A university group shows the public how a Mars rover could charge itself from the wind. It needs a wind-powered Mars rover prototype: a wheeled, radio-driven robot that carries its own turbine, drives about at exhibitions and outdoor events, and takes a few instruments along. It meets sand, dust and showers, with an attendant always near.

Wind comes from any side, and the turbine must start by itself in a light breeze. Aisles are narrow, so the rover must turn on the spot where tyres grip at 0.8. It must survive bumping into an obstacle at full speed. One push must stop the drive and brake the turbine, and the turbine must also lock at rest. Batteries and electronics must come out without taking off the turbine. The group's 24 V charger ends in a two-pin GX20 plug.

It is a middle-priced product. The maker is a small sheet-metal and machine shop with no budget for moulds or dies; two people assemble everything by hand.

| Need | Target or limit |
|---|---|
| Number built | 2 a year |
| Length × width × height, turbine turning | at most 1,000 × 800 × 1,450 mm |
| Mass without instruments | at most 85 kg |
| Instruments carried | 10 kg |
| Speed | at least 1 m/s |
| Ground clearance | at least 100 mm |
| Supply; drive power | 24 V; 600 W |
| Mixed driving on one charge | at least 1 h |
| Turbine speed | up to 500 rpm |
| Charging in 10 m/s of wind | at least 20 W |
| Strongest wind, from any side | 20 m/s, 140 N on the turbine, without tipping |
| Stop, isolator and turbine-lock controls | at least 150 mm outside the turbine's sweep |

The designer's answer:

**What the wind asks for**

I start with the turbine, because it sets the height and the tipping moment. A propeller would have to turn into the wind, with a yaw joint and leads crossing it. A vertical axis takes wind from any side. Straight lifting blades alone start poorly; scoops alone start well but take less from the same frontage. I combine them: three blades outside, two tiers of scoops inside. The tiers stand a quarter turn apart, so one pulls while the other is at its dead angle.

The blades are 560 mm long on a 325 mm radius. The swept area is about 0.67 × 0.56 = 0.375 m², and 10 m/s of wind brings 0.5 × 1.2 × 10³ × 0.375 = 225 W. At 10 to 20% that is 22 to 45 W. The arm ends sweep 680 mm, inside the 714 mm over the tyres.

A blade weighs about 1.05 kg. At 500 rpm it pulls 1.05 × 52.4² × 0.325 = 940 N, half at each end. The upper arm cranks down to the blade with a 41.5 mm lever, so 470 N bends it by 19.5 N m. At 35 × 8 mm that is 52 MPa, or 64 across a screw hole; at the lower arm's 5 mm it would be about 130 MPa, too near the sheet's yield of some 190 for a load that varies. So the upper arm is 8 mm thick. The weld at its foot softens the sheet, and its fatigue strength has still to be worked out.

The central tube is 30 × 2 mm stainless steel. About 4 kg acts 626 mm above its socket, where the tube gives 41 N/mm: √(40,900 / 4) = 101 rad/s, or 966 rpm. The same tube in aluminium gives 577 rpm, before bearings and base plate add their own give. With that included, I estimate the steel tube's whirling speed at a third over running speed, still to be tested.

**A generator that starts in a breeze**

A bought motor with a step-up belt would add friction just where the rotor must start. I make a direct-drive disc generator: nine coreless coils between two rings of twelve magnets, with 1.5 mm air gaps. The casing turns and the shaft stands still, so the three phases leave through the shaft without a slip ring. A labyrinth below avoids a rubbing seal.

Wind gives 140 N at 926 mm height, 376 mm above the upper bearing. The two 6206 bearings are 57 mm apart, so the lower one takes 140 × 376 / 57 = 920 N and the upper one 1,060 N, small loads for this size.

Shorting the phases brakes the rotor but leaves a creep. A spring therefore presses a lined shoe on the casing with about 170 N: 170 × 0.4 × 0.102 = 7 N m. A long rod brings its knob out to the rear console.

**Turning without steering**

To turn on the spot, steered wheels need four more joints. With skid steering the tyres scrub instead, so the wheelbase must be short. At the limit of 95 kg loaded, each side needs 0.8 × 932/2 × 0.62 × 0.178 = 41 N m, where 0.62 comes from 232 mm of half wheelbase and 292 mm of half track. Stretching the wheelbase to fill 1,000 mm would raise that to 49 N m.

Each side gets one 300 W motor with a 50:1 reducer: 42 N m rated, 70 peak, at 60 rpm. On 356 mm tyres that is 1.12 m/s. The reducer bears 110 N m and the coupling 89. On the 16.5 mm left under the axle's keyway, peak torque gives 79 MPa in C45 steel.

Four motors would not fit: two bodies of 195 mm on one axle line take 390 of the 400 mm inside. So one motor lies in front and one behind, and a toothed belt on each side drives the other axle. The two sides are the same pieces turned half a turn. An 8 mm plate inside each wall locates axle and motor on machined bores.

**Body, bumpers and balance**

At two rovers a year, stock and flat blanks win. The tub is one 3 mm 5052 sheet, laser-cut and bent, flanges before walls; its mitres are sealed by hand. Both doors are one pattern. Hubs, pedestal and generator covers are turned from 6061; the deck frame is sawn from slotted profile and the blades from aerofoil extrusion. The console would need a mould, so it is laser-sintered in PA12.

A bump at full speed and 95 kg brings 60 J. Behind each bumper two rubber buffers of 350 N/mm take it in 13 mm, with 4.6 kN each, if their rate stays constant. Squeezed by nearly half, rubber stiffens, so the force will be higher. On 42 mm stubs, as at the rear, the front bumper would lie 47 mm behind the sweep of the turbine's arm ends, and a wall would strike them first. Moving the turbine back that far would bring knob and isolator within 150 mm of the sweep. So the front stubs are 140 mm long, and the bumper leads the arm ends by 50 mm. The buffers use 13 of these. The rotor's tube bends forward by some 1.12 / 70 = 0.016 m, or 16 mm, if it whirls at 70 rad/s, a third over running speed. That leaves 21 mm for the rover's nod. The price is a turning circle of 1.15 m over the front bumper's corners. A 25 × 30 mm beam carries the buffers' force to the sides at about 160 MPa, and more as the rubber stiffens; the door carries none of it. The rotor's tube is nearer its limit: bending forward takes 4 × 70 × 1.12 = 314 N, which on 626 mm gives 170 MPa, where 304 steel may yield at 205.

The turbine stands forward, leaving the rear deck for instruments. Two 12.8 V, 20 Ah lithium iron phosphate blocks in series lie over the rear axle to balance it. In normal use they give off no gas, which suits a closed body. At an average of 15 A they last 20/15 = 1.3 h.

**Leads, assembly and service**

Leads run in clips along both walls, above the belts. The generator cable drops through a gland under the pedestal. A bought controller charges from turbine or socket, also with the key off. A guard brakes the turbine above 476 rpm.

Axles, belts and motors go in first, then the electronics trays, cover, deck frame and wheels. The generator halves come together on jack screws, because the magnets pull with some 600 N. The rotor follows, then the battery drawer and doors. For service the doors slide off and the drawer comes out after two screws and one plug. A motor leaves through its door, but first both wheels at that end, two buffers and the bumper beam must come off.

**Checking against the brief**

- Number built: met; nothing needs a mould or die of its own.
- Size: met as drawn, 959 × 714 × 1,275 mm with the turbine turning, within 1,000 × 800 × 1,450; to be checked again with the guard and the longer wheelbase.
- Mass: to be weighed. I budget 70 kg; my estimate of the pieces is nearer 77, over budget but under 85. The guard, the longer body and the ballast must share the 8 kg left.
- Instruments and turning on the spot: to be tested at the mass limit. There a turn needs 41 N m a side, or up to 49 with the longer wheelbase, plus belt losses; that passes the 42 rated, so short turns draw on the 70 N m peak. Belt life at that peak is to be tested too.
- Speed: met, 1.12 m/s where 1 is asked.
- Ground clearance: met, 115 mm under the door screws, less the few millimetres that the tyres settle; the limit is 100.
- Supply and drive power: met, 24 V and 2 × 300 W; the charging inlet is a two-pin GX20 socket.
- Driving time, starting in a breeze and charging power: to be tested, the last two with the guard on. A full charge by wind alone takes half a day or more.
- Turbine speed: guarded at 476 rpm; the fatigue strength of the upper arms' welds is to be worked out first, then whirling and balance tested up to 500.
- Wind: missed when stopping hard, and at a standstill too once the guard asked for under Bump is on. The centre of mass is an estimated 219 mm behind the front axle, so 70 kg resists with 150 N m. The rotor brings 140 × 0.926 = 130, and with the body's drag I estimate 144; the guard's drag will take more than the 6 left. The wheel brakes' 30 N m a side would add (60 / 0.178 − 140) × 0.337 = 66 N m, as the wind's push uses up part of their grip, with the centre of mass an estimated 337 mm up. So the rover may not drive in such a wind, nor stay out in more. Before release the wheelbase must grow within the length limit, low ballast must bring the mass up to 85 kg, and the wheel brakes must grip more gently but still hold against the wind, until the rover with its guard can stop in such a wind without tipping. The bumpers span 959 mm now. On a longer body the controls move back, and turbine and front bumper can follow them by 28 mm; within 1,000 mm each axle can then go 69 mm further out, and the rover resists with 85 × 9.81 × 0.288 = 240 N m; turning then takes up to 49 N m a side.
- Controls: met, 175 mm at the knob, the nearest, against at least 150. The charging socket is only about 100 mm outside the sweep, so the brake goes on before plugging in.
- Bump: not yet shown, even for obstacles that meet the bumper bar squarely. Beam and rotor tube must first be worked out with the buffers' real force curve, rebound and wind, and made thicker if they would yield; off-centre bumps are to be tested, above all on the long front stubs. A wall meets the front bumper 50 mm ahead of the arm ends; whether the 21 mm left for the rover's nod are enough at full speed is to be tested too. Missed for obstacles that overhang the bumper, such as a table's edge: there the arms strike first, and they could strike a bystander too. Before release a fixed mesh guard must enclose the turbine but not the aerial, and must stay behind the front bumper by more than the buffers' 13 mm. Its openings and its distance from the arms have to be worked out together, so that no finger reaches them. The guard costs some charging power, and its drag and weight high up count against tipping. The model does not yet have the mesh guard, the longer wheelbase, the low ballast or the gentler wheel brakes.
- Stop and lock: to be tested. One push stops the drive and brakes the turbine to a creep; the parking brake then locks it, but its hold drops to an estimated 4.4 N m when wet.
- Service: met for the batteries. The electronics trays leave through the doors, the rear one after the drawer; that is to be tried on the first rover.
- Weather: to be tested; I claim no protection class.
- Cost: not costed.

design.py (build123d, millimetres) builds the pieces and their assembly, and ends with product, the parts list, where each made piece names the folder of its shop programs. Its other words: bodies: what moves as one, the first standing still; joins: how the copies of a body hold; joints: a tree, each at 0 in the pose drawn; holds_by: the pair that keeps a setting, or hand, or load; loose: taken away before the rest moves; stops: copies that meet at the end of a range; couples: gears, screws, belts and cables; rolls: how it runs on the floor; springs: their two ends; cables: drawn only; order: each copy with the way it comes from, and how far; show: about six seconds of the product at work; along: threaded on before the wire is fixed; yearly: how many are made in a year; spec: the ratings, loads, sizes and flows of such a product; drives: what moves each axis; tolerances: datums, sizes and fits that matter, by piece. Part 1 of 5:

FILE: design.py
"""Wind-powered Mars rover demonstrator: a skid-steer platform under a Savonius-Darrieus turbine. It drives toward -y."""
import math

from build123d import *


# ---- Screws
PITCH = {3: 0.5, 4: 0.7, 5: 0.8, 6: 1, 8: 1.25, 10: 1.5}
CLEAR = {3: 3.4, 4: 4.5, 5: 5.5, 6: 6.6, 8: 9, 10: 11}
TAP_DRILL = {4: 3.3, 5: 4.2, 6: 5, 8: 6.8}
CLINCH_HOLE = {3: 4.2, 4: 5.4, 5: 6.4, 6: 8.7}
BREAK = 0.5  # lead-in on turned edges
RING_FIT, JOURNAL_FIT, SLIP_FIT = 0.02, 0.01, 0.01  # the bearing ring that turns against the load is tight (N7, k6), the other one slides (H7, g6)

# ---- Body
HALF = 203  # half the width of the tub
DECK_Z, CREASE_Z, CHIN_Z, BELLY_Z = 390, 285, 185, 122
DECK_Y, END_Y, BELLY_Y = 309, 372, 312
TUB_T, TUB_R = 3, 4
PANEL_T, PANEL_R = 2, 2
FLOOR_Z = BELLY_Z + TUB_T
TOP_FLANGE, END_FLANGE, PANEL_LIP, MITRE_GAP, MITRE_RELIEF = 51, 27, 22, 0.5, 1
SEAL_W, SEAL_T, SEAL_GAP = 20, 3, 2  # foam strip all round each door, squeezed by a third
DOOR_HOLE, DOOR_SPACER_D, SEAL_HOLE = CLEAR[5] + 0.5, 11, 10.5  # every door screw tightens on a metal ring, as thick as the gap, which the foam hugs
SILL_Z, LINTEL_Z = BELLY_Z - SEAL_GAP - PANEL_T, DECK_Z - SEAL_GAP
END_LINE = [(BELLY_Y - PANEL_LIP, SILL_Z), (BELLY_Y, SILL_Z), (END_Y, CHIN_Z), (END_Y, CREASE_Z), (DECK_Y, LINTEL_Z), (DECK_Y - PANEL_LIP, LINTEL_Z)]
SLOPE_L = math.dist(END_LINE[3], END_LINE[4])
CORNER_SEAL = (TOP_FLANGE + 0.5 - END_FLANGE, 10, 8)  # closes the step from a door's top seal to its side seal
EDGE_X = 186  # the row of screws along each wall
PANEL_SCREWS = [(0, 8, 120), (1, 44, EDGE_X), (2, 65, EDGE_X), (3, 22, EDGE_X)]  # facet, distance up it, x
COVER_TOP = DECK_Z + PANEL_T
COVER_PITCH = 108
NOSE_SCREW_X, NOSE_SCREW_Y = 146, 298
NOSE, NOSE_SHOULDER, NOSE_HALF, NOSE_R = 96, 20, 112, 10  # down the slope: whole length, full width; half the clipped edge, and the round at its ends
REAR_NOSE = NOSE_SHOULDER  # short, so that the battery drawer passes under it
CROSS_Y, CROSS_L, CROSS_W, CROSS_H, CROSS_PITCH = 98, 346, 44, 20, 18  # crossmembers
VENT_AT = (138, 159)  # on the rear deck
LINE_FUSES_AT = [(85, 175), (85, 143), (85, 207)]  # under the deck: charge return, power board's feed, charging inlet
SWITCH_HOLE, SOCKET_HOLE, GLAND_HOLE, VENT_HOLE = 22.3, 20.3, 16.2, 12.2
RELEASE_HOLE, RELEASE_RISE = 30, 38  # in each door's lower facet, for a finger on the brake's release lever

# ---- Deck frame and bumpers: 20 x 20 profile, slot 6
PROFILE, SLOT, SLOT_LIP, SLOT_ROOM, CORE, RIB = 20, 6.2, 1.6, 11, 7.8, 1.5
PROFILE_TAP, PROFILE_CAP, COUNTERBORE = 15, 3, 9.5
RAIL_X, RAIL_L = 165, 580
CROSS_RAIL_L = 2 * RAIL_X - PROFILE
RAIL_Z = COVER_TOP + PROFILE / 2
RAIL_SCREW_Y = (-215, -60, 60, 215)
BUMPER_L, BUMPER_Z, STUB_X = 454, 203, 120
FRONT_STUB_L, REAR_STUB_L = 140, 42  # the front bumper leads the sweep of the turbine's arm ends by 50
GUSSET_SCREW = 13
PLATE_W, PLATE_L, PLATE_T, PLATE_HOLE = 350, 310, 5, 50
PLATE_Z = COVER_TOP + PROFILE
AXIS_Y = -138  # the turbine's axis
PLATE_ROW = 142
CROSS_RAIL_Y = (AXIS_Y - PLATE_ROW, AXIS_Y + PLATE_ROW, (RAIL_L - PROFILE) / 2)
PLATE_END_SCREWS = [(x, s * PLATE_ROW) for s in (-1, 1) for x in (-135, -45, 45, 135)]
PLATE_SIDE_SCREWS = [(s * RAIL_X, y) for s in (-1, 1) for y in (-110, -48, 48, 110)]

# ---- Behind the bumpers
STUB_HOLE = PROFILE + 1
GASKET_W, GASKET_T, GASKET_GAP = 30, 2, 1.7  # the buffer's preload squeezes it against the door
STUB_PLATE, STUB_PLATE_T, COUNTERSINK = (40, 32), 5, 11.2
BUFFER_D, BUFFER_H, BUFFER_PLATE_T, BUFFER_STUD = 40, 30, 2, 23  # 350 N/mm, fitted 1.2 short
BEAM_Y, BEAM_W, BEAM_H, BEAM_PLAY, BEAM_EYE = 322, 25, 30, 0.4, 12  # it goes in through one wall, and ends in an eye of the other side's drive plate
BEAM_ENDS, BEAM_TAP = (TUB_T + 0.5 - HALF, HALF), 12
BEAM_CAP_LAP, BEAM_CAP_SCREW = 6, 29  # the cap laps the wall's window; its second screw, over the beam's

# ---- Console: it overhangs the rear door, so that the stop button lies 200 and the isolator 180 outside the blades' circle, facing away from it
CONSOLE_X, CONSOLE_W, CONSOLE_Y, CONSOLE_H, CONSOLE_WALL = 86, 108, (224, 378), 64, 3
CONSOLE_Z = PLATE_Z + 0.5  # its floor, over the rear cross rail
CONSOLE_TOP, SWITCH_Z, SWITCH_PITCH, SOCKET_Y = CONSOLE_Z + CONSOLE_H, CONSOLE_Z + CONSOLE_H / 2, 56, 278
CONSOLE_FLANGE_T, CONSOLE_TOE, CONSOLE_SCREW_X = 6, 16, 44
THROAT, THROAT_Y, THROAT_LIP = (84, 32), 246, 2  # the window in the cover, and the lip that lines its edge
INSERT_D, INSERT_L, INSERT_BOSS = 5, 8, 11

# ---- Antenna post
POST_X, POST_Y, POST_D, POST_WALL, POST_L = -190, 32, 25, 1.9, 180
FOOT_H, FOOT_W, FOOT_SPIGOT = 21, 26, 16
FOOT_EAR, FOOT_SCREW = (16, 60, 11), 22
POST_Z = COVER_TOP + FOOT_H
AERIAL_D, AERIAL_L, AERIAL_SEAT = 10, 170, 3
FEED_ANGLE, FEED_RISE, FEED_GLAND = -120, 7, (10, 56)  # where the lead leaves the foot, and where it enters the body

# ---- Wheels. Sizes that end in _X are distances from the rover's middle plane
TYRE_D, TYRE_W, TREAD, LUGS = 356, 130, 7, 18  # 145/70-6
BEAD_D, RIM_W, RIM_LIP_D, RIM_T = 152, 100, 174, 2  # 6 inch rim
WHEEL_X, AXLE_Y = 292, 232
AXLE_Z = TYRE_D / 2
WHEELS = {"right front": (-1, -1), "left rear": (1, 1), "left front": (1, -1), "right rear": (-1, 1)}  # the first two have the motors
WHEEL_PCD, WHEEL_PILOT = 80, 50  # 4 x M8
HUB_D, HUB_SKIRT_X, HUB_X, HUB_END_X = 100, 266, 276, 316
HUB_WASHER_D, HUB_WASHER_T = 34, 6
HUB_FACE_X = WHEEL_X - RIM_T
AXLE_D, COLLAR_D, AXLE_RELIEF_D, AXLE_END_X = 20, 25, 19.6, 128
WHEEL_BEARING = (20, 47, 14)  # 6204
BEARING_X, AXLE_JOURNAL = (200, 250), AXLE_D + JOURNAL_FIT
COLLAR_X = BEARING_X[1] + WHEEL_BEARING[2]
WHEEL_SEAL = (25, 40, 7)
HOUSING_D, HOUSING_FLANGE, HOUSING_FLANGE_T, HOUSING_SPIGOT, HOUSING_PCD, HOUSING_END_X = 62, 100, 12, 60, 80, 272
PILOT_PLAY = 0.03  # of the spigots that line the motor up with its axle
DRIVE_PLATE_T, DRIVE_PLATE_H, DRIVE_WINDOW = 8, 96, (68, 116)
DRIVE_PLATE_X = HALF - TUB_T - DRIVE_PLATE_T
DRIVE_KEY, PULLEY_KEY, HUB_KEY = (160, 56), (175, 28), (295, 28)  # middle and length, DIN 6885 6 x 6
KEY_W, KEY_SINK, KEY_RISE = 6, 3.5, 2.8
KEY_TOP = AXLE_D / 2 - KEY_SINK + KEY_W
SHAFT_CLIP, BORE_CLIP = (19, 1.3, 1.2), (49.5, 1.85, 1.75)  # DIN 471 and 472: groove diameter, groove width, ring

# ---- Belt drive, HTD 8M
BELT_PITCH, BELT_TEETH, BELT_W, BELT_BACK, BELT_LAND = 8, 145, 20, 1.55, 0.69
PULLEY_TEETH, PULLEY_X, PULLEY_W, PULLEY_HUB_D, PULLEY_HUB_L = 28, 157, 25, 44, 12
PULLEY_R = PULLEY_TEETH * BELT_PITCH / (2 * math.pi)
BELT_X = PULLEY_X + PULLEY_W / 2
IDLER_D, IDLER_RISE = 50, 19  # its axis over the axles
SLIDE_T, SLIDE_SCREW_Y, SLIDE_SCREW_RISE, SLIDE_TRAVEL = 8, 36, 22, 18
SLIDE_X, SLIDE_WASHER_T = DRIVE_PLATE_X - SLIDE_T, 0.7
SLIDE_TAIL, JACK_TAP = 38, 12  # the tail's end under the axles, and the jack screw's thread in it
JACK_X = SLIDE_X + SLIDE_T / 2
T_NUT = (8, 4, 13, 6)  # DIN 508 M6: width and height of the neck, and of the foot
BELT_FLANGE_D, BELT_FLANGE_T = 76, 2

# ---- Gearmotors
MOTOR_X, MOTOR_SHAFT_D, MOTOR_SHAFT_L, MOTOR_PILOT, MOTOR_PCD = 69, 20, 40, 60, 70  # planetary gearbox of size 80
MOTOR_BODY = [(80, 85), (76, 70), (56, 23), (20, 5), (38, 12)]  # diameter and length of reducer, motor, brake, release cam, encoder
LEVER_Z = -sum(length for _, length in MOTOR_BODY[:3]) - MOTOR_BODY[3][1] / 2
LEVER_R, LEVER_ANGLE, LEVER_SWING = 85, -112, 20  # it points at the door, and is lifted to free the wheels
COUPLING_D, COUPLING_L, COUPLING_HUB = 64, 73, 27  # size L099
COUPLING_X, COUPLING_GAP = PULLEY_X - BELT_FLANGE_T - COUPLING_L, COUPLING_L - 2 * COUPLING_HUB
BRACKET_T, BRACKET_R, BRACKET_EAR, BRACKET_WASHER_T = 8, 42, 11, 4
PILLAR_D, PILLAR_SPIGOT, PILLAR_SPIGOT_L, PILLAR_TAP = 20, 12, 7, 19
PILLAR_HOLES = [(49, 45), (38, -62), (-37, -48)]  # over the axle, and away from the door; all three lie outside the belt

# ---- Battery and electrics
TRAY_Z = 245
TRAY_TOP = TRAY_Z + PANEL_T
RUNNER_X, RUNNER_L, RUNNER_H, RUNNER_SCREW_RISE, RUNNER_SCREW_Y = 130, 682, 23, 13, (-300, -130, 130, 300)
BATTERY = (181, 77, 167)
BATTERY_POLE = (78, 24)
BATTERY_Y = 218  # the drawer lies over the rear axle, against the weight of the turbine
PAD_L, PAD_W, PAD_T, PAD_GAP = 140, 36, 10, 7  # squeezed by 30%, which takes up the blocks' 1 mm of scatter
DRAWER_L, DRAWER_LIP, DRAWER_WALL_W, DRAWER_WALL_LIP, DRAWER_SCREW = 246, 20, 270, 18, (152, 113)
DRAWER_WALL_Y = BATTERY[0] / 2 + PAD_GAP + PANEL_T
BUTTON_D, BUTTON_NECK, BUTTON_GAP, BUTTON_H = 16, 9, 2.3, 5
STRAP_W, STRAP_T, STRAP_X, STRAP_SCREW_Y = 48, 4, 84, DRAWER_WALL_Y + 10
STRAP_Z = TRAY_TOP + BATTERY[1] + PAD_GAP
FUSE_X, CONNECTOR_X, WALL_UNIT_RISE = -85, 5, 25  # on the drawer's rear wall
CONNECTOR, CONNECTOR_NOSE, CONNECTOR_PLUG_L, CONNECTOR_SCREW = (48, 37, 16), 11, 33, 9.5
RESISTOR, RESISTOR_BODY, RESISTOR_Y, RESISTOR_SCREW_X = (165, 60, 30), 124, -130, 73.5
FRONT_TRAY_Y, REAR_TRAY_Y, TRAY_W, TRAY_L, TRAY_SKIRT, TRAY_SCREW = -216, 0, 302, 164, 16, (141, 64)
STANDOFF, BOARD_T, BOARD_MARGIN = 10, 1.6, 5
BOARD_Z = TRAY_Z + STANDOFF
POWER_BOARD, POWER_AT, POWER_PROP_Y = (150, 140), (-52, 0), -25  # size; place on the front tray; a third pair of stand-offs, by the inner row of plugs
CHARGER_AT, CHARGER_SCREW = (78, 0), 60
CONTROL_BOARD, CONTROL_AT = (90, 70), (-92, 14)  # size; place on the rear tray
DRIVER_AT, DRIVER_SCREWS = (6, -8), (76, 56)
CONTACTOR_AT, RELAY_AT, EAR_SCREW = (92, 32), (92, -36), 30
POWER_PLUGS = {"generator": (-45, -22), "dump": (-15, -22), "thermal switch": (3, -22), "front brake": (20, -22), "relay": (45, -22), "charger": (67, 28), "battery": (52, 62), "stop": (27, 62), "contactor": (6, 62),
               "rear brake": (-12, 62), "link": (-44, 62), "radio stop": (-68, 28)}
CONTROL_PLUGS = {"link": (18, -29), "rear encoder": (-13, -29), "front encoder": (-28, -29), "driver": (39, -4), "aerial": (-38, 14)}

# ---- Generator
PEDESTAL_Z = PLATE_Z + PLATE_T
PEDESTAL_D, PEDESTAL_T, PEDESTAL_BOSS, PEDESTAL_H, PEDESTAL_PCD = 172, 10, 64, 55, 150
PEDESTAL_RECESS = (48, 16)  # for the shaft's nut
CASE_D, CASE_BOSS = 204, 92
SEAM_Z, RIM_TOP_Z, CASE_TOP_Z = 501, 548, 563
CASE_WALL, RIM_CHAMFER = 5, 1.5
RIBS, RIB_T, RIB_END_D, RIB_FILLET = 12, 5, 170, 3.5
CASE_BORE, CASE_SPIGOT_H, CASE_PCD = 182, 7, 193
CASE_GROOVE = (178.9, 2.7, 2.6)  # O-ring: root diameter, width, height over the seam
ROTOR_BEARING, ROTOR_BALL, BEARING_SHOULDER, RING_ROOM = (30, 62, 16), 9.5, 54, 0.1  # 6206
ROTOR_SEAT, ROTOR_SEAT_H, ROTOR_JOURNAL = ROTOR_BEARING[1] - RING_FIT, ROTOR_BEARING[2] + RING_ROOM, ROTOR_BEARING[0] - SLIP_FIT
THRUST_D, THRUST_T, THRUST_NECK = 60, 6, 38  # steel collar between pedestal and lower bearing
MAZE_GAP, MAZE_LAP = 1, 4  # the lower cover runs round collar and pedestal as a labyrinth, and nothing rubs
YOKE_D, YOKE_BORE, YOKE_T, YOKE_PCD = 164, 56, 6, 80
MAGNET, POLES, MAGNET_R, AIR_GAP = (30, 20, 8), 12, 62, 1.5
MAGNET_POCKET, MAGNET_SINK, POLE_MARK = (35, 20.3, 3.1), 1, 3
CASE_SCREWS = POLES // 2  # one to each pair of poles, so that the halves go together only north to south
STATOR_D, STATOR_T, STATOR_PCD, COILS = 178, 12, 47, 9
COIL_R, COIL_LEG, COIL_WEB, COIL_SKIN = (38, 83), 8.5, 3, 0.25  # the skin is potting resin
POLE_H = YOKE_T - MAGNET_SINK + MAGNET[2]
STATOR_Z = SEAM_Z + POLE_H + AIR_GAP
CEILING_Z = STATOR_Z + STATOR_T + AIR_GAP + POLE_H
SHAFT_Z = PEDESTAL_Z + 1  # the fixed shaft's lower end
SHAFT_THREAD, SHAFT_SEAT, SHAFT_WAIST, SHAFT_FLANGE, SHAFT_BORE, LEAD_HOLE = 20, 25, 36, 58, 10, 7
SHAFT_KEY = (PEDESTAL_Z + 37, 25, 8, 7, 4)  # middle, length, width, height, depth in the shaft
SHAFT_KEY_RISE, SHAFT_FLANGE_T, STATOR_BORE = 3.3, 7, SHAFT_WAIST + 0.1
LEAD_Z = STATOR_Z + STATOR_T + 6
END_PLAY = 0.5  # the upper bearing floats on the shaft
HUB_GROOVE, O_RING_CORD = (58, 63.4, 1.5), 2  # O-ring under the rotor hub: inner and outer diameter, depth

# ---- Parking brake, behind the generator. Sizes that end in _R are distances from the turbine's axis
# A spring presses a lined shoe on the generator's rim with 170 N: 7 N m, or 4.4 when wet, against some 2 N m in a wind of 20 m/s. A knob 180 outside the blades' circle screws the shoe back.
PARK_ANGLE, PARK_Z, PARK_LIFT = 82, 520, 3  # from +x; the shoe's travel
SHOE, LINING_T, SHOE_PLAY, SHOE_GUIDE = (30, 20, 15), 3, 0.4, 10  # height, width, depth; how deep it lies in the post
PARK_WIRE, PARK_SPRING_D, PARK_COILS, PARK_FREE_L, PARK_FITTED_L = 2.5, 15, 6, 34, 25  # 29 N/mm
PARK_POST_W, PARK_POST_L, PARK_POST_HEAD, PARK_SPRING_BORE, PARK_TAP = 30, 40, 18, PARK_SPRING_D + 1, 18
SHOE_R = CASE_D / 2 + PARK_LIFT + LINING_T
PARK_POST_R = SHOE_R + SHOE[2] - SHOE_GUIDE
PARK_SCREWS = [(PARK_POST_R + 10, s * 8) for s in (-1, 1)]
ROD_D, ROD_L, ROD_THREAD, ROD_HOLE, ROD_PIN = 8, 420, 18, 8.5, (3, 14)
ROD_R = SHOE_R + 1.5
ROD_COLLAR = (16, 8)  # DIN 705 B
KNOB_D, KNOB_H, KNOB_HUB, KNOB_BORE = 40, 26, (14, 13), 14  # DIN 6336
KNOB_R = ROD_R + ROD_L - KNOB_BORE
GUIDE_D, GUIDE_T, GUIDE_FOOT, GUIDE_FLOAT = 20, 12, 44, 15  # the rod's guide on the console; unscrewed from the shoe, the rod floats until a pin meets it
GUIDE_R = KNOB_R - 2 - GUIDE_T
ROD_PINS_R = (PARK_POST_R + PARK_POST_L + ROD_COLLAR[1] / 2, GUIDE_R - GUIDE_FLOAT, KNOB_R + KNOB_BORE / 2)

# ---- Rotor
ARM_ANGLE = -66  # the first arm, from +x
SCOOP_ANGLE = 50  # the lower tier's tips, from the first arm
ROTOR_PCD, ROTOR_FLANGE_T, HUB_BOSS, ROTOR_HUB_H, SOCKET_FLOOR = 76, 7, 44, 41, 3
TUBE_D, TUBE_WALL, PIN_D = 30, 2, 6  # steel, to keep the whirling speed a third over the running one
ARM_HUB_D, ARM_HUB_T, ARM_HUB_BOSS_H = 140, 8, 18
ARM_Z, ARM_W, ARM_T, ARM_START, ARM_HEAD = 632, 40, 5, 32, (26, 72)
ARM_SCREW_R = (45, 61)
ARM_SLOT, ARM_PLAY = 2, 0.5  # each arm is screwed down against the leading wall of a milled slot, which sets its blade to 1 mm
DISC_D, DISC_T, TIER = 310, 2, 289
DISC_Z = [ARM_Z + ARM_T + k * TIER for k in range(3)]
SCOOP_T, SCOOP_R, SCOOP_SWEEP, SCOOP_LAND, SCOOP_TIP = 1, 82, 140, 22, 150
SCOOP_H, SCOOP_SEAM = TIER - DISC_T, 4
TAB_W, TAB_L, TAB_RIVET, RIVET_HOLE = 18, 17, 9.5, 4.1
DRUM_Z = DISC_Z[2] + DISC_T
DRUM_H, DRUM_BORE, DRUM_WEB, DRUM_BOSS_H, DRUM_SCREW_ANGLE = 28, 106, 12, 16, 40
UPPER_ARM_W, UPPER_ARM_T, UPPER_ARM_R = 35, 8, 12  # thicker than the lower arm, because the blade's pull bends its crank
UPPER_ARM_Z = DRUM_Z + DRUM_H - ARM_SLOT
BLADE_R, BLADE_L, CHORD, BLADE_NOSE, BLADE_THICK = 325, 560, 130, 45, 0.16  # NACA 0016; the nose lies ahead of the arm
BLADE_WALL, BLADE_PORT, BLADE_WEB, BLADE_TAP = 1.6, 28, 9, 18
CAP_T = 3
BLADE_Z = ARM_Z + ARM_T + CAP_T
ARM_FOOT = (20, 72)
ARM_FOOT_Z = BLADE_Z + BLADE_L + CAP_T
TUBE_Z = CASE_TOP_Z + SOCKET_FLOOR
TUBE_L = DRUM_Z + DRUM_H + DRUM_BOSS_H + 10 - TUBE_Z
PIN_Z = (CASE_TOP_Z + 26, ARM_Z - ARM_HUB_T - ARM_HUB_BOSS_H / 2)
TOP_SCREW_RISE = DRUM_H + DRUM_BOSS_H / 2  # the top hub is locked wherever the riveted tiers bring it

ON_Z = (Align.CENTER, Align.CENTER, Align.MIN)
UNDER_Z = (Align.CENTER, Align.CENTER, Align.MAX)
HALF_TURN = Rot(0, 0, 180)
OVER = Rot(180, 0, 0)
ENDS = (HALF_TURN, Location())  # front, rear


# ---------------------------------------------------------------- Sketch and placing helpers
def polar(r, angle):
    return r * math.cos(math.radians(angle)), r * math.sin(math.radians(angle))


def circle_of(pcd, count, start=0):
    return [polar(pcd / 2, start + 360 * k / count) for k in range(count)]


def frame(origin, z_dir, x_dir=None):
    return Location(Plane(origin=origin, z_dir=z_dir, x_dir=x_dir))


def up(z):
    return Pos(0, 0, z)


def beside(points, gaps):
    """The polyline that runs to the left of points, one gap for each leg."""
    legs = [(Vector(b) - Vector(a)).normalized() for a, b in zip(points, points[1:])]
    normals = [Vector(-v.Y, v.X) for v in legs]
    moved = [Vector(points[0]) + normals[0] * gaps[0]]
    for p, m, n, g, h in zip(points[1:], normals, normals[1:], gaps, gaps[1:]):
        cross = m.X * n.Y - m.Y * n.X
        moved.append(Vector(p) + Vector(g * n.Y - h * m.Y, h * m.X - g * n.X) / cross)
    moved.append(Vector(points[-1]) + normals[-1] * gaps[-1])
    return [(v.X, v.Y) for v in moved]


def corner(sketch, point):
    return sketch.vertices().sort_by_distance((*point, 0))[0]


def bent(points, t, r):
    """Section of a bent sheet: points run along one face, the metal lies to their left, r is the inside radius."""
    other = beside(points, [t] * len(points))
    with BuildSketch() as section:
        Polygon(*points, *other[::-1], align=None)
        for a, b, c, twin in zip(points, points[1:], points[2:], other[1:]):
            left = (b[0] - a[0]) * (c[1] - b[1]) > (b[1] - a[1]) * (c[0] - b[0])
            fillet(corner(section, twin if left else b), r)
            fillet(corner(section, b if left else twin), r + t)
    return section.sketch


def broken(outline, size=BREAK):
    """A half section of (diameter, z) corners, anticlockwise, with its outside corners chamfered."""
    points = []
    for k, (d, z) in enumerate(outline):
        a, b, c = (Vector(p[0] / 2, p[1]) for p in (outline[k - 1], (d, z), outline[(k + 1) % len(outline)]))
        u, v = (b - a).normalized(), (c - b).normalized()
        if d and u.cross(v).Z > 0.99 and min((b - a).length, (c - b).length) > 2 * size:
            points += [(round(2 * p.X, 3), round(p.Y, 3)) for p in (b - u * size, b + v * size)]
        else:
            points.append((d, z))
    return points


def half_section(outline):
    with BuildSketch(Plane.XZ) as section:
        Polygon(*[(d / 2, z) for d, z in outline], align=None)
    return section.sketch


def ring_section(d0, d1, z, width):
    return half_section([(d0, z), (d1, z), (d1, z + width), (d0, z + width)])


def drilled_depth(d, depth):
    return depth + 3 * PITCH[d]


def tapped_hole(d, depth):
    """A blind thread, down from z = 0, with the tap drill's run-out and point."""
    core, floor = TAP_DRILL[d], drilled_depth(d, depth)
    with BuildPart() as hole:
        revolve(half_section([(0, -floor - 0.3 * core), (core, -floor), (core, -depth), (d, -depth), (d, 0), (0, 0)]), Axis.Z)
    return hole.part


def facet(k, along, x=0):
    """A place on the outside of the rear panel's facet k, z pointing out."""
    a, b = Vector(0, *END_LINE[k]), Vector(0, *END_LINE[k + 1])
    way = (b - a).normalized()
    return frame(a + way * along + Vector(x, 0, 0), (0, way.Z, -way.Y), (1, 0, 0))


def rear_face(x, z):
    return facet(2, z - CHIN_Z, x)


def axle_frame(sx, sy):
    """z runs out along the axle from the rover's middle plane, x points up."""
    return frame((0, sy * AXLE_Y, AXLE_Z), (sx, 0, 0), (0, 0, 1))


def corners_of(w, l):
    return [(sx * w / 2, sy * l / 2) for sx in (-1, 1) for sy in (-1, 1)]


def shifted(points, by):
    return [(x + by[0], y + by[1]) for x, y in points]


def ears(at):
    return shifted([(-EAR_SCREW, 0), (EAR_SCREW, 0)], at)


def drawer_wall(x):
    """A place on the outside of the battery drawer's rear wall, in the drawer's coordinates."""
    return frame((x, DRAWER_WALL_Y, WALL_UNIT_RISE), (0, 1, 0), (1, 0, 0))


def board_holes(size):
    return corners_of(size[0] - 2 * BOARD_MARGIN, size[1] - 2 * BOARD_MARGIN)


AXLES = [axle_frame(*w) for w in WHEELS.values()]
DRIVEN, IDLE = AXLES[:2], AXLES[2:]
SIDES = [frame((0, 0, AXLE_Z), (s, 0, 0), (0, 0, 1)) for s in (-1, 1)]  # right, left
RELEASE = facet(1, RELEASE_RISE, MOTOR_X + LEVER_Z)
PANEL_HOLES = [facet(k, along, s * x) for k, along, x in PANEL_SCREWS for s in (-1, 1)]
FOOT_HOLES = [(-EDGE_X, POST_Y + s * FOOT_SCREW) for s in (-1, 1)]  # the rear one stands in for a cover screw
COVER_HOLES = [p for p in [(s * EDGE_X, (k - 2.5) * COVER_PITCH) for s in (-1, 1) for k in range(6)] if p not in FOOT_HOLES]
NOSE_HOLES = [(x, NOSE_SCREW_Y) for x in (-NOSE_SCREW_X, 0, NOSE_SCREW_X)]
RAIL_HOLES = [(s * RAIL_X, y) for s in (-1, 1) for y in RAIL_SCREW_Y]
DECK_HOLES = COVER_HOLES + FOOT_HOLES + RAIL_HOLES
CROSS_HOLES = [p for s in (-1, 1) for p in shifted(corners_of(2 * RAIL_X, CROSS_PITCH), (0, s * CROSS_Y))]
RUNNER_PLACES = [frame((HALF, y, RUNNER_SCREW_RISE), (1, 0, 0), (0, 1, 0)) for y in RUNNER_SCREW_Y]  # on the wall, over the runner's shelf
TRAY_SCREWS = corners_of(2 * TRAY_SCREW[0], 2 * TRAY_SCREW[1])
TRAY_HOLES = [p for y in (FRONT_TRAY_Y, REAR_TRAY_Y) for p in shifted(TRAY_SCREWS, (0, y))]
BUTTON_HOLES, DRAWER_HOLES = [[(sx * DRAWER_SCREW[0], BATTERY_Y + sy * DRAWER_SCREW[1]) for sx in (-1, 1)] for sy in (-1, 1)]
SHELF_HOLES = sorted(TRAY_HOLES + BUTTON_HOLES + DRAWER_HOLES)
STRAP_SCREWS = corners_of(2 * STRAP_X, 2 * STRAP_SCREW_Y)
FUSE_EARS = [drawer_wall(FUSE_X + s * EAR_SCREW) for s in (-1, 1)]
CONNECTOR_EARS = [drawer_wall(CONNECTOR_X + s * CONNECTOR_SCREW) for s in (-1, 1)]
STUD_HOLES = [p for at in LINE_FUSES_AT for p in ears(at)]
JACK_HOLES = [(s * JACK_X, 0) for s in (-1, 1)]
PARK_HOLES = [tuple((Rot(0, 0, PARK_ANGLE) * Pos(x, y)).position)[:2] for x, y in PARK_SCREWS]
PARK = frame((0, AXIS_Y, PARK_Z), (*polar(1, PARK_ANGLE), 0), (0, 0, 1))  # z runs out from the turbine's axis along the brake rod, x points up
BEAM_END = frame((HALF, -BEAM_Y, BUMPER_Z), (1, 0, 0), (0, 0, 1))  # the front beam's, on the left wall
BEAM_CAP_HOLES = [(0, 0), (BEAM_CAP_SCREW, 0)]
TOE_HOLES = [(CONSOLE_X + s * CONSOLE_SCREW_X, CONSOLE_Y[0] - CONSOLE_TOE / 2) for s in (-1, 1)]
HEEL_PLACES = [frame((CONSOLE_X + s * CONSOLE_SCREW_X, RAIL_L / 2, RAIL_Z), (0, 1, 0), (1, 0, 0)) for s in (-1, 1)]  # on the back of the rear cross rail
SWITCH_PLATE = frame((CONSOLE_X, CONSOLE_Y[1], SWITCH_Z), (0, 1, 0), (1, 0, 0))
SWITCH_PLATE_HOLES = corners_of(CONSOLE_W - INSERT_BOSS, CONSOLE_H - INSERT_BOSS)
SOCKET = frame((CONSOLE_X + CONSOLE_W / 2, SOCKET_Y, SWITCH_Z), (1, 0, 0), (0, 1, 0))
RECEIVER = Pos(CONSOLE_X, THROAT_Y, CONSOLE_TOP - CONSOLE_WALL - INSERT_L) * OVER
INSERT_PLACES = [RECEIVER * Pos(x, y) for x, y in ears((0, 0))] + [SWITCH_PLATE * Pos(x, y) for x, y in SWITCH_PLATE_HOLES]
POWER_HOLES = board_holes(POWER_BOARD) + [(s * (POWER_BOARD[0] / 2 - BOARD_MARGIN), POWER_PROP_Y) for s in (-1, 1)]
CONTROL_HOLES = board_holes(CONTROL_BOARD)
RESISTOR_HOLES = [(s * RESISTOR_SCREW_X, RESISTOR_Y) for s in (-1, 1)]
CHARGER_HOLES = shifted([(0, -CHARGER_SCREW), (0, CHARGER_SCREW)], CHARGER_AT)
REAR_UNIT_HOLES = shifted(corners_of(*DRIVER_SCREWS), DRIVER_AT) + ears(CONTACTOR_AT) + ears(RELAY_AT)
HOUSING_HOLES = circle_of(HOUSING_PCD, 4, 45)
WHEEL_HOLES = circle_of(WHEEL_PCD, 4, 45)
MOTOR_HOLES = circle_of(MOTOR_PCD, 4, 45)
SLIDE_HOLES = [(SLIDE_SCREW_RISE, s * SLIDE_SCREW_Y) for s in (-1, 1)]
PEDESTAL_HOLES = circle_of(PEDESTAL_PCD, 6)
CASE_HOLES = circle_of(CASE_PCD, CASE_SCREWS)
CASE_JACKS = circle_of(CASE_PCD, 3, 30)
YOKE_HOLES = circle_of(YOKE_PCD, POLES // 2, 360 / POLES)
POLE_MARKS = circle_of(YOKE_PCD, POLES // 2, 180 / POLES)
STATOR_HOLES = circle_of(STATOR_PCD, 4, 45)
ROTOR_HOLES = circle_of(ROTOR_PCD, 6)
ARM_HOLES = [p for r in ARM_SCREW_R for p in circle_of(2 * r, 3)]
DRUM_HOLES = circle_of(2 * ARM_SCREW_R[1], 3, DRUM_SCREW_ANGLE)
PORTS = [(0, -BLADE_PORT), (0, BLADE_PORT)]


# ---------------------------------------------------------------- Body
TUB_BEND = TUB_R + TUB_T
WALL_END = beside(END_LINE, [PANEL_T + SEAL_GAP + TUB_BEND] * 4 + [TUB_BEND - SEAL_GAP])[1:-1]
WALL = WALL_END + [(-y, z) for y, z in WALL_END[::-1]]
WALL_EDGES = [Vector(0, *a) - Vector(0, *b) for a, b in zip(WALL[-1:] + WALL, WALL)]  # each runs back from its corner to the one before
WALL_CORNERS = [frame((HALF, *point), edge, (-1, 0, 0)) for point, edge in zip(WALL, WALL_EDGES)]  # x points into the body, y out over the edge
WALL_TURNS = [edge.get_angle(following) for edge, following in zip(WALL_EDGES, WALL_EDGES[1:] + WALL_EDGES[:1])]


def flange_section(width):
    with BuildSketch() as section:
        add(bent([(width, TUB_BEND), (0, TUB_BEND), (0, -1)], TUB_T, TUB_R))
        split(bisect_by=Plane.ZX)
    return section.sketch


def mitre_step(turn, width):
    """A flange's end in plan: past the bend it widens to meet the next flange, whose edge turns away by the angle given."""
    reach = MITRE_GAP / 2 - TUB_R * math.tan(math.radians(turn) / 2)
    return [(TUB_BEND + 0.5, MITRE_RELIEF), (TUB_BEND + 1, reach), (width, reach)]


def flange(length, width, turns):
    """Bent in from a wall's edge, which runs along z."""
    with BuildPart() as part:
        with BuildSketch(Plane.XY.offset(MITRE_RELIEF)):
            add(flange_section(width))
        extrude(amount=length - 2 * MITRE_RELIEF, dir=(0, 0, 1))
        with BuildSketch(Plane.XZ.offset(-TUB_BEND)):
            Polygon(*mitre_step(turns[0], width), *[(x, length - z) for x, z in mitre_step(turns[1], width)[::-1]], align=None)
        extrude(amount=TUB_T, dir=(0, -1, 0))
    return part.part


def make_mitre_filler(turn):
    """Sealant, gunned into a mitre and its relief and tooled flush."""
    middle = Plane((0, 0, 0), x_dir=(1, 0, 0), z_dir=(0, *polar(1, 90 - turn / 2)))
    with BuildPart() as filler:
        with BuildSketch(Plane.XY.offset(MITRE_RELIEF)):
            add(flange_section(TUB_BEND + 0.5))
        extrude(amount=TUB_BEND, dir=(0, 0, -1))
        with BuildSketch(Plane.XZ.offset(-TUB_BEND)):
            Polygon((TUB_BEND + 0.5, -TUB_BEND), (END_FLANGE, -TUB_BEND), *mitre_step(turn, END_FLANGE)[::-1], align=None)
        extrude(amount=TUB_T, dir=(0, -1, 0))
        with BuildSketch(Plane.YZ):
            Circle(MITRE_RELIEF)
            split(bisect_by=Plane.YZ, keep=Keep.BOTTOM)
        extrude(amount=TUB_T)
        split(bisect_by=middle)
        mirror(about=middle)
    return filler.part


def beam_window():
    """About the beam's axis, x up. The beam lies on its lower edge, and the buffers press it against the one toward +y."""
    with BuildSketch() as window:
        with Locations((BEAM_PLAY / 2, -BEAM_PLAY / 2)):
            Rectangle(BEAM_H + BEAM_PLAY, BEAM_W + BEAM_PLAY)
            with GridLocations(BEAM_H + BEAM_PLAY - 1, BEAM_W + BEAM_PLAY - 1, 2, 2):  # corner reliefs
                Circle(2)
    return window.sketch


def make_tub():
    """Floor and both walls from one blank, with a flange turned in along every free edge."""
    widths = [HALF] + [END_FLANGE] * 3 + [TOP_FLANGE] + [END_FLANGE] * 3
    with BuildPart() as tub:
        with BuildSketch(Plane.YZ.offset(HALF)):
            Polygon(*WALL, align=None)
            with Locations(*WALL):
                Circle(MITRE_RELIEF, mode=Mode.SUBTRACT)
        extrude(amount=-TUB_T)
        for k, (place, edge, width) in enumerate(zip(WALL_CORNERS, WALL_EDGES, widths)):
            with Locations(place):
                add(flange(edge.length, width, (WALL_TURNS[k], WALL_TURNS[k - 1])))
        mirror(about=Plane.YZ)
        with Locations(*[end * hole * up(-PANEL_T - SEAL_GAP) for end in ENDS for hole in PANEL_HOLES], *[Pos(x, y, DECK_Z) for x, y in DECK_HOLES], *[end * BEAM_END * Pos(BEAM_CAP_SCREW, 0) for end in ENDS]):
            Hole(CLINCH_HOLE[5] / 2, TUB_T + 1)
        with BuildSketch(*[Plane(end * BEAM_END * OVER) for end in ENDS]):
            add(beam_window())
        extrude(amount=TUB_T, both=True, mode=Mode.SUBTRACT)
        for holes, z, d in ((CROSS_HOLES, DECK_Z, CLEAR[4]), (RESISTOR_HOLES, FLOOR_Z, CLEAR[5]), (JACK_HOLES, FLOOR_Z, CLEAR[5] + 0.5)):
            with Locations(*[(x, y, z) for x, y in holes]):
                Hole(d / 2, TUB_T + 1)
        for places, holes, d in ((AXLES, [(0, 0)], HOUSING_SPIGOT + 0.6), (AXLES, HOUSING_HOLES, CLEAR[8]), (DRIVEN, PILLAR_HOLES, CLEAR[8]), (SIDES, SLIDE_HOLES, CLEAR[6])):
            with Locations(*[place * Pos(x, y, HALF) for place in places for x, y in holes]):
                Hole(d / 2, TUB_T + 1)
        with Locations(*[end * up(TRAY_Z) * place for end in ENDS for place in RUNNER_PLACES]):
            Hole(CLEAR[5] / 2 + 0.25, TUB_T + 1)
    return tub.part


def make_end_panel():
    """A service door. No lead is fast to it."""
    with BuildPart() as panel:
        with BuildSketch(Plane.YZ):
            add(bent(END_LINE, PANEL_T, PANEL_R))
        extrude(amount=HALF, both=True)
        with Locations(*[facet(3, SLOPE_L, s * HALF) for s in (-1, 1)]):  # the top lip goes between the tub's flanges
            Box(2 * (TOP_FLANGE + 0.5), 6, 10, mode=Mode.SUBTRACT)
        with Locations(*[(s * HALF, DECK_Y - PANEL_LIP / 2 - 2, LINTEL_Z) for s in (-1, 1)]):
            Box(2 * (TOP_FLANGE + 0.5), PANEL_LIP, 2 * PANEL_T + 1, mode=Mode.SUBTRACT)
        with Locations(*PANEL_HOLES):
            Hole(DOOR_HOLE / 2, PANEL_T + 1)
        with BuildSketch(*[Plane(rear_face(s * STUB_X, BUMPER_Z)) for s in (-1, 1)]):
            RectangleRounded(STUB_HOLE, STUB_HOLE, 1.5)
        extrude(amount=-PANEL_T, mode=Mode.SUBTRACT)
        with Locations(*[(x, y, LINTEL_Z) for x, y in NOSE_HOLES]):
            Hole(CLINCH_HOLE[4] / 2, PANEL_T + 1)
        with Locations(RELEASE):
            Hole(RELEASE_HOLE / 2, PANEL_T + 1)
    return panel.part


def make_side_seal():
    """It follows the inside of a door's three facets, with its middle on x = 0."""
    top = (facet(3, SLOPE_L - 3.5) * up(-PANEL_T)).position
    with BuildPart() as seal:
        with BuildSketch(Plane.YZ):
            add(bent(beside(END_LINE, [PANEL_T] * 5)[:4] + [(top.Y, top.Z)], SEAL_T, 0.5))
        extrude(amount=SEAL_W / 2, both=True)
        with Locations(*[facet(k, along) for k, along, _ in PANEL_SCREWS[1:]]):
            Hole(SEAL_HOLE / 2, PANEL_T + SEAL_T + 1)
    return seal.part


def lip_seal(half, holes):
    """A straight strip on one of a door's lips."""
    with BuildPart() as seal:
        with BuildSketch():
            with Locations((0, SEAL_W / 2)):
                Rectangle(2 * half, SEAL_W)
            with Locations(*holes):
                Circle(SEAL_HOLE / 2, mode=Mode.SUBTRACT)
        extrude(amount=SEAL_T)
    return seal.part


def make_sill_seal():
    _, along, x = PANEL_SCREWS[0]
    return lip_seal(EDGE_X - SEAL_W / 2, [(-x, along), (x, along)])


def make_top_seal():
    return lip_seal(HALF - TOP_FLANGE - 0.5, shifted(NOSE_HOLES, (0, -END_LINE[5][0])))


def make_door_spacer():
    with BuildPart() as ring:
        add(sleeve(DOOR_HOLE, DOOR_SPACER_D, SEAL_GAP))
    return ring.part


def make_corner_seal():
    with BuildPart() as seal:
        Box(*CORNER_SEAL, align=UNDER_Z)
    return seal.part


def make_top_cover():
    """Its noses stand clear of the doors, which slide in under them. It is bedded on the tub's flanges in sealant, and stays on for all service."""
    ridge = beside(END_LINE, [-SEAL_GAP] * 5)[4]
    front, rear = [(facet(3, SLOPE_L - nose) * up(SEAL_GAP)).position for nose in (NOSE, REAR_NOSE)]
    with BuildPart() as cover:
        with BuildSketch(Plane.YZ):
            add(bent([(-front.Y, front.Z), (-ridge[0], DECK_Z), (ridge[0], DECK_Z), (rear.Y, rear.Z)], PANEL_T, PANEL_R + PANEL_T))
        extrude(amount=HALF, both=True)
        with BuildSketch(Plane(HALF_TURN * facet(3, SLOPE_L) * up(SEAL_GAP))):  # the front nose's clipped corners
            Polygon((NOSE_HALF, NOSE), (HALF, NOSE_SHOULDER), (HALF, NOSE), align=None)
            mirror(about=Plane.YZ)
        extrude(amount=PANEL_T + 1, both=True, mode=Mode.SUBTRACT)
        nose_corners = [(HALF_TURN * facet(3, SLOPE_L - NOSE, s * NOSE_HALF) * up(SEAL_GAP + PANEL_T / 2)).position for s in (-1, 1)]
        fillet([cover.edges().sort_by_distance(point)[0] for point in nose_corners], NOSE_R)
        noses = NOSE_HOLES + [(x, -y) for x, y in NOSE_HOLES]
        for holes, d in ((DECK_HOLES, CLEAR[5] + 0.5), (noses, CLEAR[4] + 0.5), (CROSS_HOLES, 9), ([(0, AXIS_Y), FEED_GLAND], GLAND_HOLE), (TOE_HOLES, CLINCH_HOLE[5]), ([VENT_AT], VENT_HOLE), (STUD_HOLES, 4)):
            with Locations(*[(x, y, COVER_TOP) for x, y in holes]):
                Hole(d / 2, PANEL_T + 1)
        with BuildSketch(Plane.XY.offset(DECK_Z)), Locations((CONSOLE_X, THROAT_Y)):  # under the console
            RectangleRounded(*THROAT, 6)
        extrude(amount=PANEL_T, mode=Mode.SUBTRACT)
    return cover.part


def make_crossmember():
    """A channel whose top face is z = 0."""
    with BuildPart() as member:
        with BuildSketch(Plane.YZ):
            add(bent([(CROSS_W / 2, -CROSS_H), (CROSS_W / 2, 0), (-CROSS_W / 2, 0), (-CROSS_W / 2, -CROSS_H)], PANEL_T, PANEL_R))
        extrude(amount=CROSS_L / 2, both=True)
        with Locations(*corners_of(2 * RAIL_X, CROSS_PITCH)):
            Hole(CLINCH_HOLE[4] / 2, PANEL_T + 1)
    return member.part


def profile_section():
    """20 x 20 aluminium profile with four 6 mm slots and a core hole for M5."""
    lip, wide, rib = PROFILE / 2 - SLOT_LIP, SLOT_ROOM / 2, RIB / math.sqrt(2)
    side = [(CORE / 2, CORE / 2 - rib), (wide + rib, wide), (lip, wide), (lip, SLOT / 2), (PROFILE, SLOT / 2)]
    with BuildSketch() as section:
        RectangleRounded(PROFILE, PROFILE, 1.5)
        with PolarLocations(0, 4):
            Polygon(*[(x, -y) for x, y in side], *side[::-1], align=None, mode=Mode.SUBTRACT)
        Circle(TAP_DRILL[5] / 2, mode=Mode.SUBTRACT)
    return section.sketch


def profile(length, tapped=False, top_screws=(), side_screws=()):
    """A length of profile along x. Cross screws sit in counterbores that reach down to the core, from +z or from -y."""
    with BuildPart() as bar:
        with BuildSketch(Plane.YZ):
            add(profile_section())
        extrude(amount=length / 2, both=True)
        if tapped:
            with Locations(*[frame((s * length / 2, 0, 0), (s, 0, 0)) for s in (-1, 1)]):
                Hole(2.5, PROFILE_TAP)
        for place in [Pos(x, 0, PROFILE / 2) for x in top_screws] + [frame((x, -PROFILE / 2, 0), (0, -1, 0)) for x in side_screws]:
            with Locations(place):
                CounterBoreHole(CLEAR[5] / 2, COUNTERBORE / 2, (PROFILE - CORE) / 2, PROFILE)
    return bar.part


def make_left_rail():
    return profile(RAIL_L, top_screws=RAIL_SCREW_Y, side_screws=CROSS_RAIL_Y)


def make_right_rail():
    return profile(RAIL_L, top_screws=RAIL_SCREW_Y, side_screws=[-y for y in CROSS_RAIL_Y])


def make_cross_rail():
    return profile(CROSS_RAIL_L, tapped=True)


def make_bumper_bar():
    return profile(BUMPER_L, top_screws=(-STUB_X, STUB_X))


def make_front_stub():
    return profile(FRONT_STUB_L, tapped=True)


def make_rear_stub():
    return profile(REAR_STUB_L, tapped=True)


def make_stub_plate():
    """It closes a stub's inner end, at z = 0, and keeps the bumper in its door."""
    with BuildPart() as plate:
        with BuildSketch():
            RectangleRounded(*STUB_PLATE, 4)
        extrude(amount=STUB_PLATE_T)
        with Locations((0, 0, STUB_PLATE_T)):
            CounterSinkHole(CLEAR[5] / 2, COUNTERSINK / 2, counter_sink_angle=90)
    return plate.part


def make_stub_gasket():
    with BuildPart() as gasket:
        with BuildSketch():
            RectangleRounded(GASKET_W, GASKET_W, 4)
            RectangleRounded(PROFILE, PROFILE, 1.5, mode=Mode.SUBTRACT)
        extrude(amount=GASKET_T)
    return gasket.part


def make_bumper_beam():
    """It lies along x. With one wheel and its cap off it slides out, and makes way for the motor."""
    with BuildPart() as beam:
        with BuildSketch(Plane.YZ.offset(BEAM_ENDS[0])):
            Rectangle(BEAM_W, BEAM_H)
        extrude(amount=BEAM_ENDS[1] - BEAM_ENDS[0])
        with Locations(*[frame((s * STUB_X, 0, 0), (0, 1, 0)) for s in (-1, 1)]):
            Hole(4, BEAM_W)
        with Locations(frame((BEAM_ENDS[1], 0, 0), (1, 0, 0))):
            add(tapped_hole(5, BEAM_TAP), mode=Mode.SUBTRACT)
    return beam.part


def make_beam_cap():
    """Bedded in sealant, it shuts the wall's window and keeps the beam from sliding; x is up."""
    with BuildPart() as cap:
        with BuildSketch():
            RectangleRounded(BEAM_H + 2 * BEAM_CAP_LAP, BEAM_W + 2 * BEAM_CAP_LAP, 4)
            with Locations((BEAM_CAP_SCREW / 2, 0)):
                SlotCenterToCenter(BEAM_CAP_SCREW, 16)
            with Locations(*BEAM_CAP_HOLES):
                Circle(DOOR_HOLE / 2, mode=Mode.SUBTRACT)
        extrude(amount=PANEL_T)
    return cap.part

def console_side(inset):
    """The console from the side, a foot ahead of the rear cross rail and a box over it; inset gives its inside, which is open to the rear."""
    front, rear, heel = CONSOLE_Y[0] + inset, CONSOLE_Y[1], CROSS_RAIL_Y[2] - PROFILE / 2 - 0.5 - inset
    with BuildSketch(Plane.YZ.offset(CONSOLE_X)) as side:
        Polygon((front, COVER_TOP + inset), (heel, COVER_TOP + inset), (heel, CONSOLE_Z + inset), (rear, CONSOLE_Z + inset), (rear, CONSOLE_TOP - inset), (front, CONSOLE_TOP - inset), align=None)
        fillet(corner(side, (front, CONSOLE_TOP - inset)), 12 - inset)
    return side.sketch


def make_console():
    """Its foot and its switch plate are bedded in sealant. A heel behind the cross rail takes the blow on the stop button."""
    with BuildPart() as console:
        extrude(console_side(0), CONSOLE_W / 2, both=True)
        extrude(console_side(CONSOLE_WALL), CONSOLE_W / 2 - CONSOLE_WALL, both=True, mode=Mode.SUBTRACT)
        with Locations((CONSOLE_X, CONSOLE_Y[0] - CONSOLE_TOE / 2, COVER_TOP)):
            Box(CONSOLE_W, CONSOLE_TOE, CONSOLE_FLANGE_T, align=ON_Z)
        fillet(console.edges().filter_by(Axis.Z).group_by(Axis.Y)[0], 5)
        with Locations((CONSOLE_X, (RAIL_L + CONSOLE_FLANGE_T) / 2, CONSOLE_Z)):
            Box(CONSOLE_W, CONSOLE_FLANGE_T, PROFILE - 1, align=UNDER_Z)
        for inset, mode in ((0.5, Mode.ADD), (0.5 + THROAT_LIP, Mode.SUBTRACT)):
            with BuildSketch(Plane.XY.offset(DECK_Z - THROAT_LIP)), Locations((CONSOLE_X, THROAT_Y)):
                RectangleRounded(THROAT[0] - 2 * inset, THROAT[1] - 2 * inset, 6 - inset)
            extrude(amount=THROAT_LIP + PANEL_T + CONSOLE_WALL, mode=mode)
        with BuildSketch(Plane(PARK * up(GUIDE_R))):  # the brake rod's guide
            Circle(GUIDE_D / 2)
            Polygon((0, GUIDE_D / 2), (CONSOLE_TOP - PARK_Z, GUIDE_FOOT / 2), (CONSOLE_TOP - PARK_Z, -GUIDE_FOOT / 2), (0, -GUIDE_D / 2), align=None)
            Circle(CLEAR[ROD_D] / 2, mode=Mode.SUBTRACT)
        extrude(amount=GUIDE_T)
        with Locations(*INSERT_PLACES):
            Box(INSERT_BOSS, INSERT_BOSS, INSERT_L + CONSOLE_WALL, align=UNDER_Z)
            Cylinder(INSERT_D / 2, INSERT_L + 1, align=UNDER_Z, mode=Mode.SUBTRACT)
        with Locations(*[(x, y, COVER_TOP) for x, y in TOE_HOLES], *HEEL_PLACES):
            Hole(DOOR_HOLE / 2, CONSOLE_FLANGE_T)
        with Locations(SOCKET):
            Hole(SOCKET_HOLE / 2, CONSOLE_WALL)
    return console.part


def make_switch_plate():
    """Yellow, as the ground of the stop button."""
    with BuildPart() as plate:
        with BuildSketch():
            RectangleRounded(CONSOLE_W, CONSOLE_H, 2)
            with GridLocations(SWITCH_PITCH, 0, 2, 1):
                Circle(SWITCH_HOLE / 2, mode=Mode.SUBTRACT)
            with Locations(*SWITCH_PLATE_HOLES):
                Circle(CLEAR[4] / 2, mode=Mode.SUBTRACT)
        extrude(amount=PANEL_T)
    return plate.part


def make_base_plate():
    with BuildPart() as plate:
        with BuildSketch():
            RectangleRounded(PLATE_W, PLATE_L, 2)
            Circle(PLATE_HOLE / 2, mode=Mode.SUBTRACT)
            for holes, d in ((PLATE_END_SCREWS + PLATE_SIDE_SCREWS, 5), (PARK_HOLES, 6), (PEDESTAL_HOLES, 10)):
                with Locations(*holes):
                    Circle(CLEAR[d] / 2, mode=Mode.SUBTRACT)
        extrude(amount=PLATE_T)
    return plate.part


def make_post_foot():
    """A block on the deck with an ear fore and aft."""
    with BuildPart() as foot:
        with BuildSketch():
            RectangleRounded(FOOT_W, FOOT_W, 3)
        extrude(amount=FOOT_H)
        with BuildSketch():
            with Locations(((FOOT_W - FOOT_EAR[0]) / 2, 0)):
                RectangleRounded(*FOOT_EAR[:2], 5)
        extrude(amount=FOOT_EAR[2])
        with Locations((0, 0, FOOT_H)):
            Cylinder(POST_D / 2 - POST_WALL - 0.15, FOOT_SPIGOT, align=ON_Z)
        chamfer(foot.edges().group_by(Axis.Z)[-1], 1)
        Hole(AERIAL_D / 2 + 0.15, FOOT_H + FOOT_SPIGOT + 1)  # the aerial goes in from below, with its lead in the open slot
        with BuildSketch(Plane((0, 0, 0), x_dir=(0, 0, 1), z_dir=(*polar(1, FEED_ANGLE), 0))):
            SlotCenterToCenter(2 * FEED_RISE, 6)
        extrude(amount=FOOT_W, mode=Mode.SUBTRACT)
        with Locations(*shifted(FOOT_HOLES, (-POST_X, -POST_Y))):
            Hole(CLEAR[5] / 2 + 0.25, FOOT_H)
    return foot.part


def make_post():
    return sleeve(POST_D - 2 * POST_WALL, POST_D, POST_L)


# ---------------------------------------------------------------- Wheel drive
HOUSING_OUTLINE = broken([(WHEEL_BEARING[1], DRIVE_PLATE_X), (HOUSING_SPIGOT - PILOT_PLAY, DRIVE_PLATE_X), (HOUSING_SPIGOT - PILOT_PLAY, HALF), (HOUSING_FLANGE, HALF), (HOUSING_FLANGE, HALF + HOUSING_FLANGE_T),
                          (HOUSING_D, HALF + HOUSING_FLANGE_T), (HOUSING_D, HOUSING_END_X), (WHEEL_SEAL[1], HOUSING_END_X), (WHEEL_SEAL[1], COLLAR_X), (WHEEL_BEARING[1], COLLAR_X)])
AXLE_TIP_X, AXLE_TAP = HUB_END_X - 1, 18
AXLE_GROOVE_X = BEARING_X[0] - SHAFT_CLIP[1]
AXLE_RELIEF = (BEARING_X[0] + WHEEL_BEARING[2] + 1, BEARING_X[1] - BEARING_X[0] - WHEEL_BEARING[2] - 2)  # between the journals: start and length
PILLAR_L = DRIVE_PLATE_X - MOTOR_X - BRACKET_T
PILLAR_OUTLINE = broken([(0, -PILLAR_SPIGOT_L), (PILLAR_SPIGOT - PILOT_PLAY, -PILLAR_SPIGOT_L), (PILLAR_SPIGOT - PILOT_PLAY, 0), (PILLAR_D, 0), (PILLAR_D, PILLAR_L), (PILLAR_SPIGOT - PILOT_PLAY, PILLAR_L),
                         (PILLAR_SPIGOT - PILOT_PLAY, PILLAR_L + PILLAR_SPIGOT_L), (0, PILLAR_L + PILLAR_SPIGOT_L)])
SPACER_OUTLINE = broken([(AXLE_D + 0.3, 0), (COLLAR_D + 2, 0), (COLLAR_D + 2, BEARING_X[1] - BEARING_X[0] - WHEEL_BEARING[2]), (AXLE_D + 0.3, BEARING_X[1] - BEARING_X[0] - WHEEL_BEARING[2])])
HUB_OUTLINE = broken([(HOUSING_D + 2, HUB_SKIRT_X), (HOUSING_D + 7, HUB_SKIRT_X), (HOUSING_D + 7, HUB_X), (HUB_D, HUB_X), (HUB_D, HUB_FACE_X), (WHEEL_PILOT - 0.1, HUB_FACE_X), (WHEEL_PILOT - 0.1, WHEEL_X + 6),
                      (38, WHEEL_X + 6), (38, HUB_END_X), (AXLE_D, HUB_END_X), (AXLE_D, HUB_X), (HOUSING_D + 2, HUB_X)])


def make_axle_housing():
    """Its flange, and every screw through the wall, is fitted with flange sealant."""
    with BuildPart() as housing:
        revolve(half_section(HOUSING_OUTLINE), Axis.Z)
        revolve(ring_section(WHEEL_BEARING[1] - 1, BORE_CLIP[0], BEARING_X[0] - BORE_CLIP[1], BORE_CLIP[1]), Axis.Z, mode=Mode.SUBTRACT)
        with Locations(*[(x, y, HALF) for x, y in HOUSING_HOLES]):
            Hole(4, HOUSING_FLANGE_T + 1)
    return housing.part


def axle_outline(end):
    return broken([(0, end), (AXLE_D - 0.02, end), (AXLE_D - 0.02, AXLE_GROOVE_X), (AXLE_JOURNAL, BEARING_X[0]), (AXLE_JOURNAL, COLLAR_X), (COLLAR_D, COLLAR_X), (COLLAR_D, HUB_X),
                   (AXLE_D - 0.02, HUB_X), (AXLE_D - 0.02, AXLE_TIP_X), (0, AXLE_TIP_X)], 0.8)


def stub_axle(end, keys):
    with BuildPart() as axle:
        revolve(half_section(axle_outline(end)), Axis.Z)
        revolve(ring_section(SHAFT_CLIP[0], AXLE_D + 1, AXLE_GROOVE_X, SHAFT_CLIP[1]), Axis.Z, mode=Mode.SUBTRACT)
        revolve(ring_section(AXLE_RELIEF_D, AXLE_D + 1, *AXLE_RELIEF), Axis.Z, mode=Mode.SUBTRACT)
        with BuildSketch(Plane.YZ.offset(AXLE_D / 2 - KEY_SINK)):
            for middle, length in keys:
                with Locations((0, middle)):
                    SlotOverall(length, KEY_W, rotation=90)
        extrude(amount=KEY_W, mode=Mode.SUBTRACT)
        with Locations((0, 0, AXLE_TIP_X)):
            add(tapped_hole(8, AXLE_TAP), mode=Mode.SUBTRACT)
    return axle.part


def make_axle():
    return stub_axle(AXLE_END_X, (DRIVE_KEY, HUB_KEY))


def make_idle_axle():
    """It ends with its pulley, so that the belt passes between it and the other side's motor."""
    return stub_axle(PULLEY_X, (PULLEY_KEY, HUB_KEY))


def make_bearing_spacer():
    with BuildPart() as spacer:
        revolve(half_section(SPACER_OUTLINE), Axis.Z)
    return spacer.part


def keyway(bore, width, rise):
    with BuildSketch() as way:
        Rectangle(bore / 2 + rise, width, align=(Align.MIN, Align.CENTER))
    return way.sketch


def make_wheel_hub():
    """Its skirt runs over the housing's nose and keeps sand off the seal."""
    with BuildPart() as hub:
        revolve(half_section(HUB_OUTLINE), Axis.Z)
        extrude(keyway(AXLE_D, KEY_W, KEY_RISE), HUB_END_X, mode=Mode.SUBTRACT)
        with Locations(*[(x, y, HUB_FACE_X) for x, y in WHEEL_HOLES]):
            Hole(4, HUB_FACE_X - HUB_X + 1)
    return hub.part


def make_hub_washer():
    with BuildPart() as washer:
        add(sleeve(CLEAR[8], HUB_WASHER_D, HUB_WASHER_T))
    return washer.part
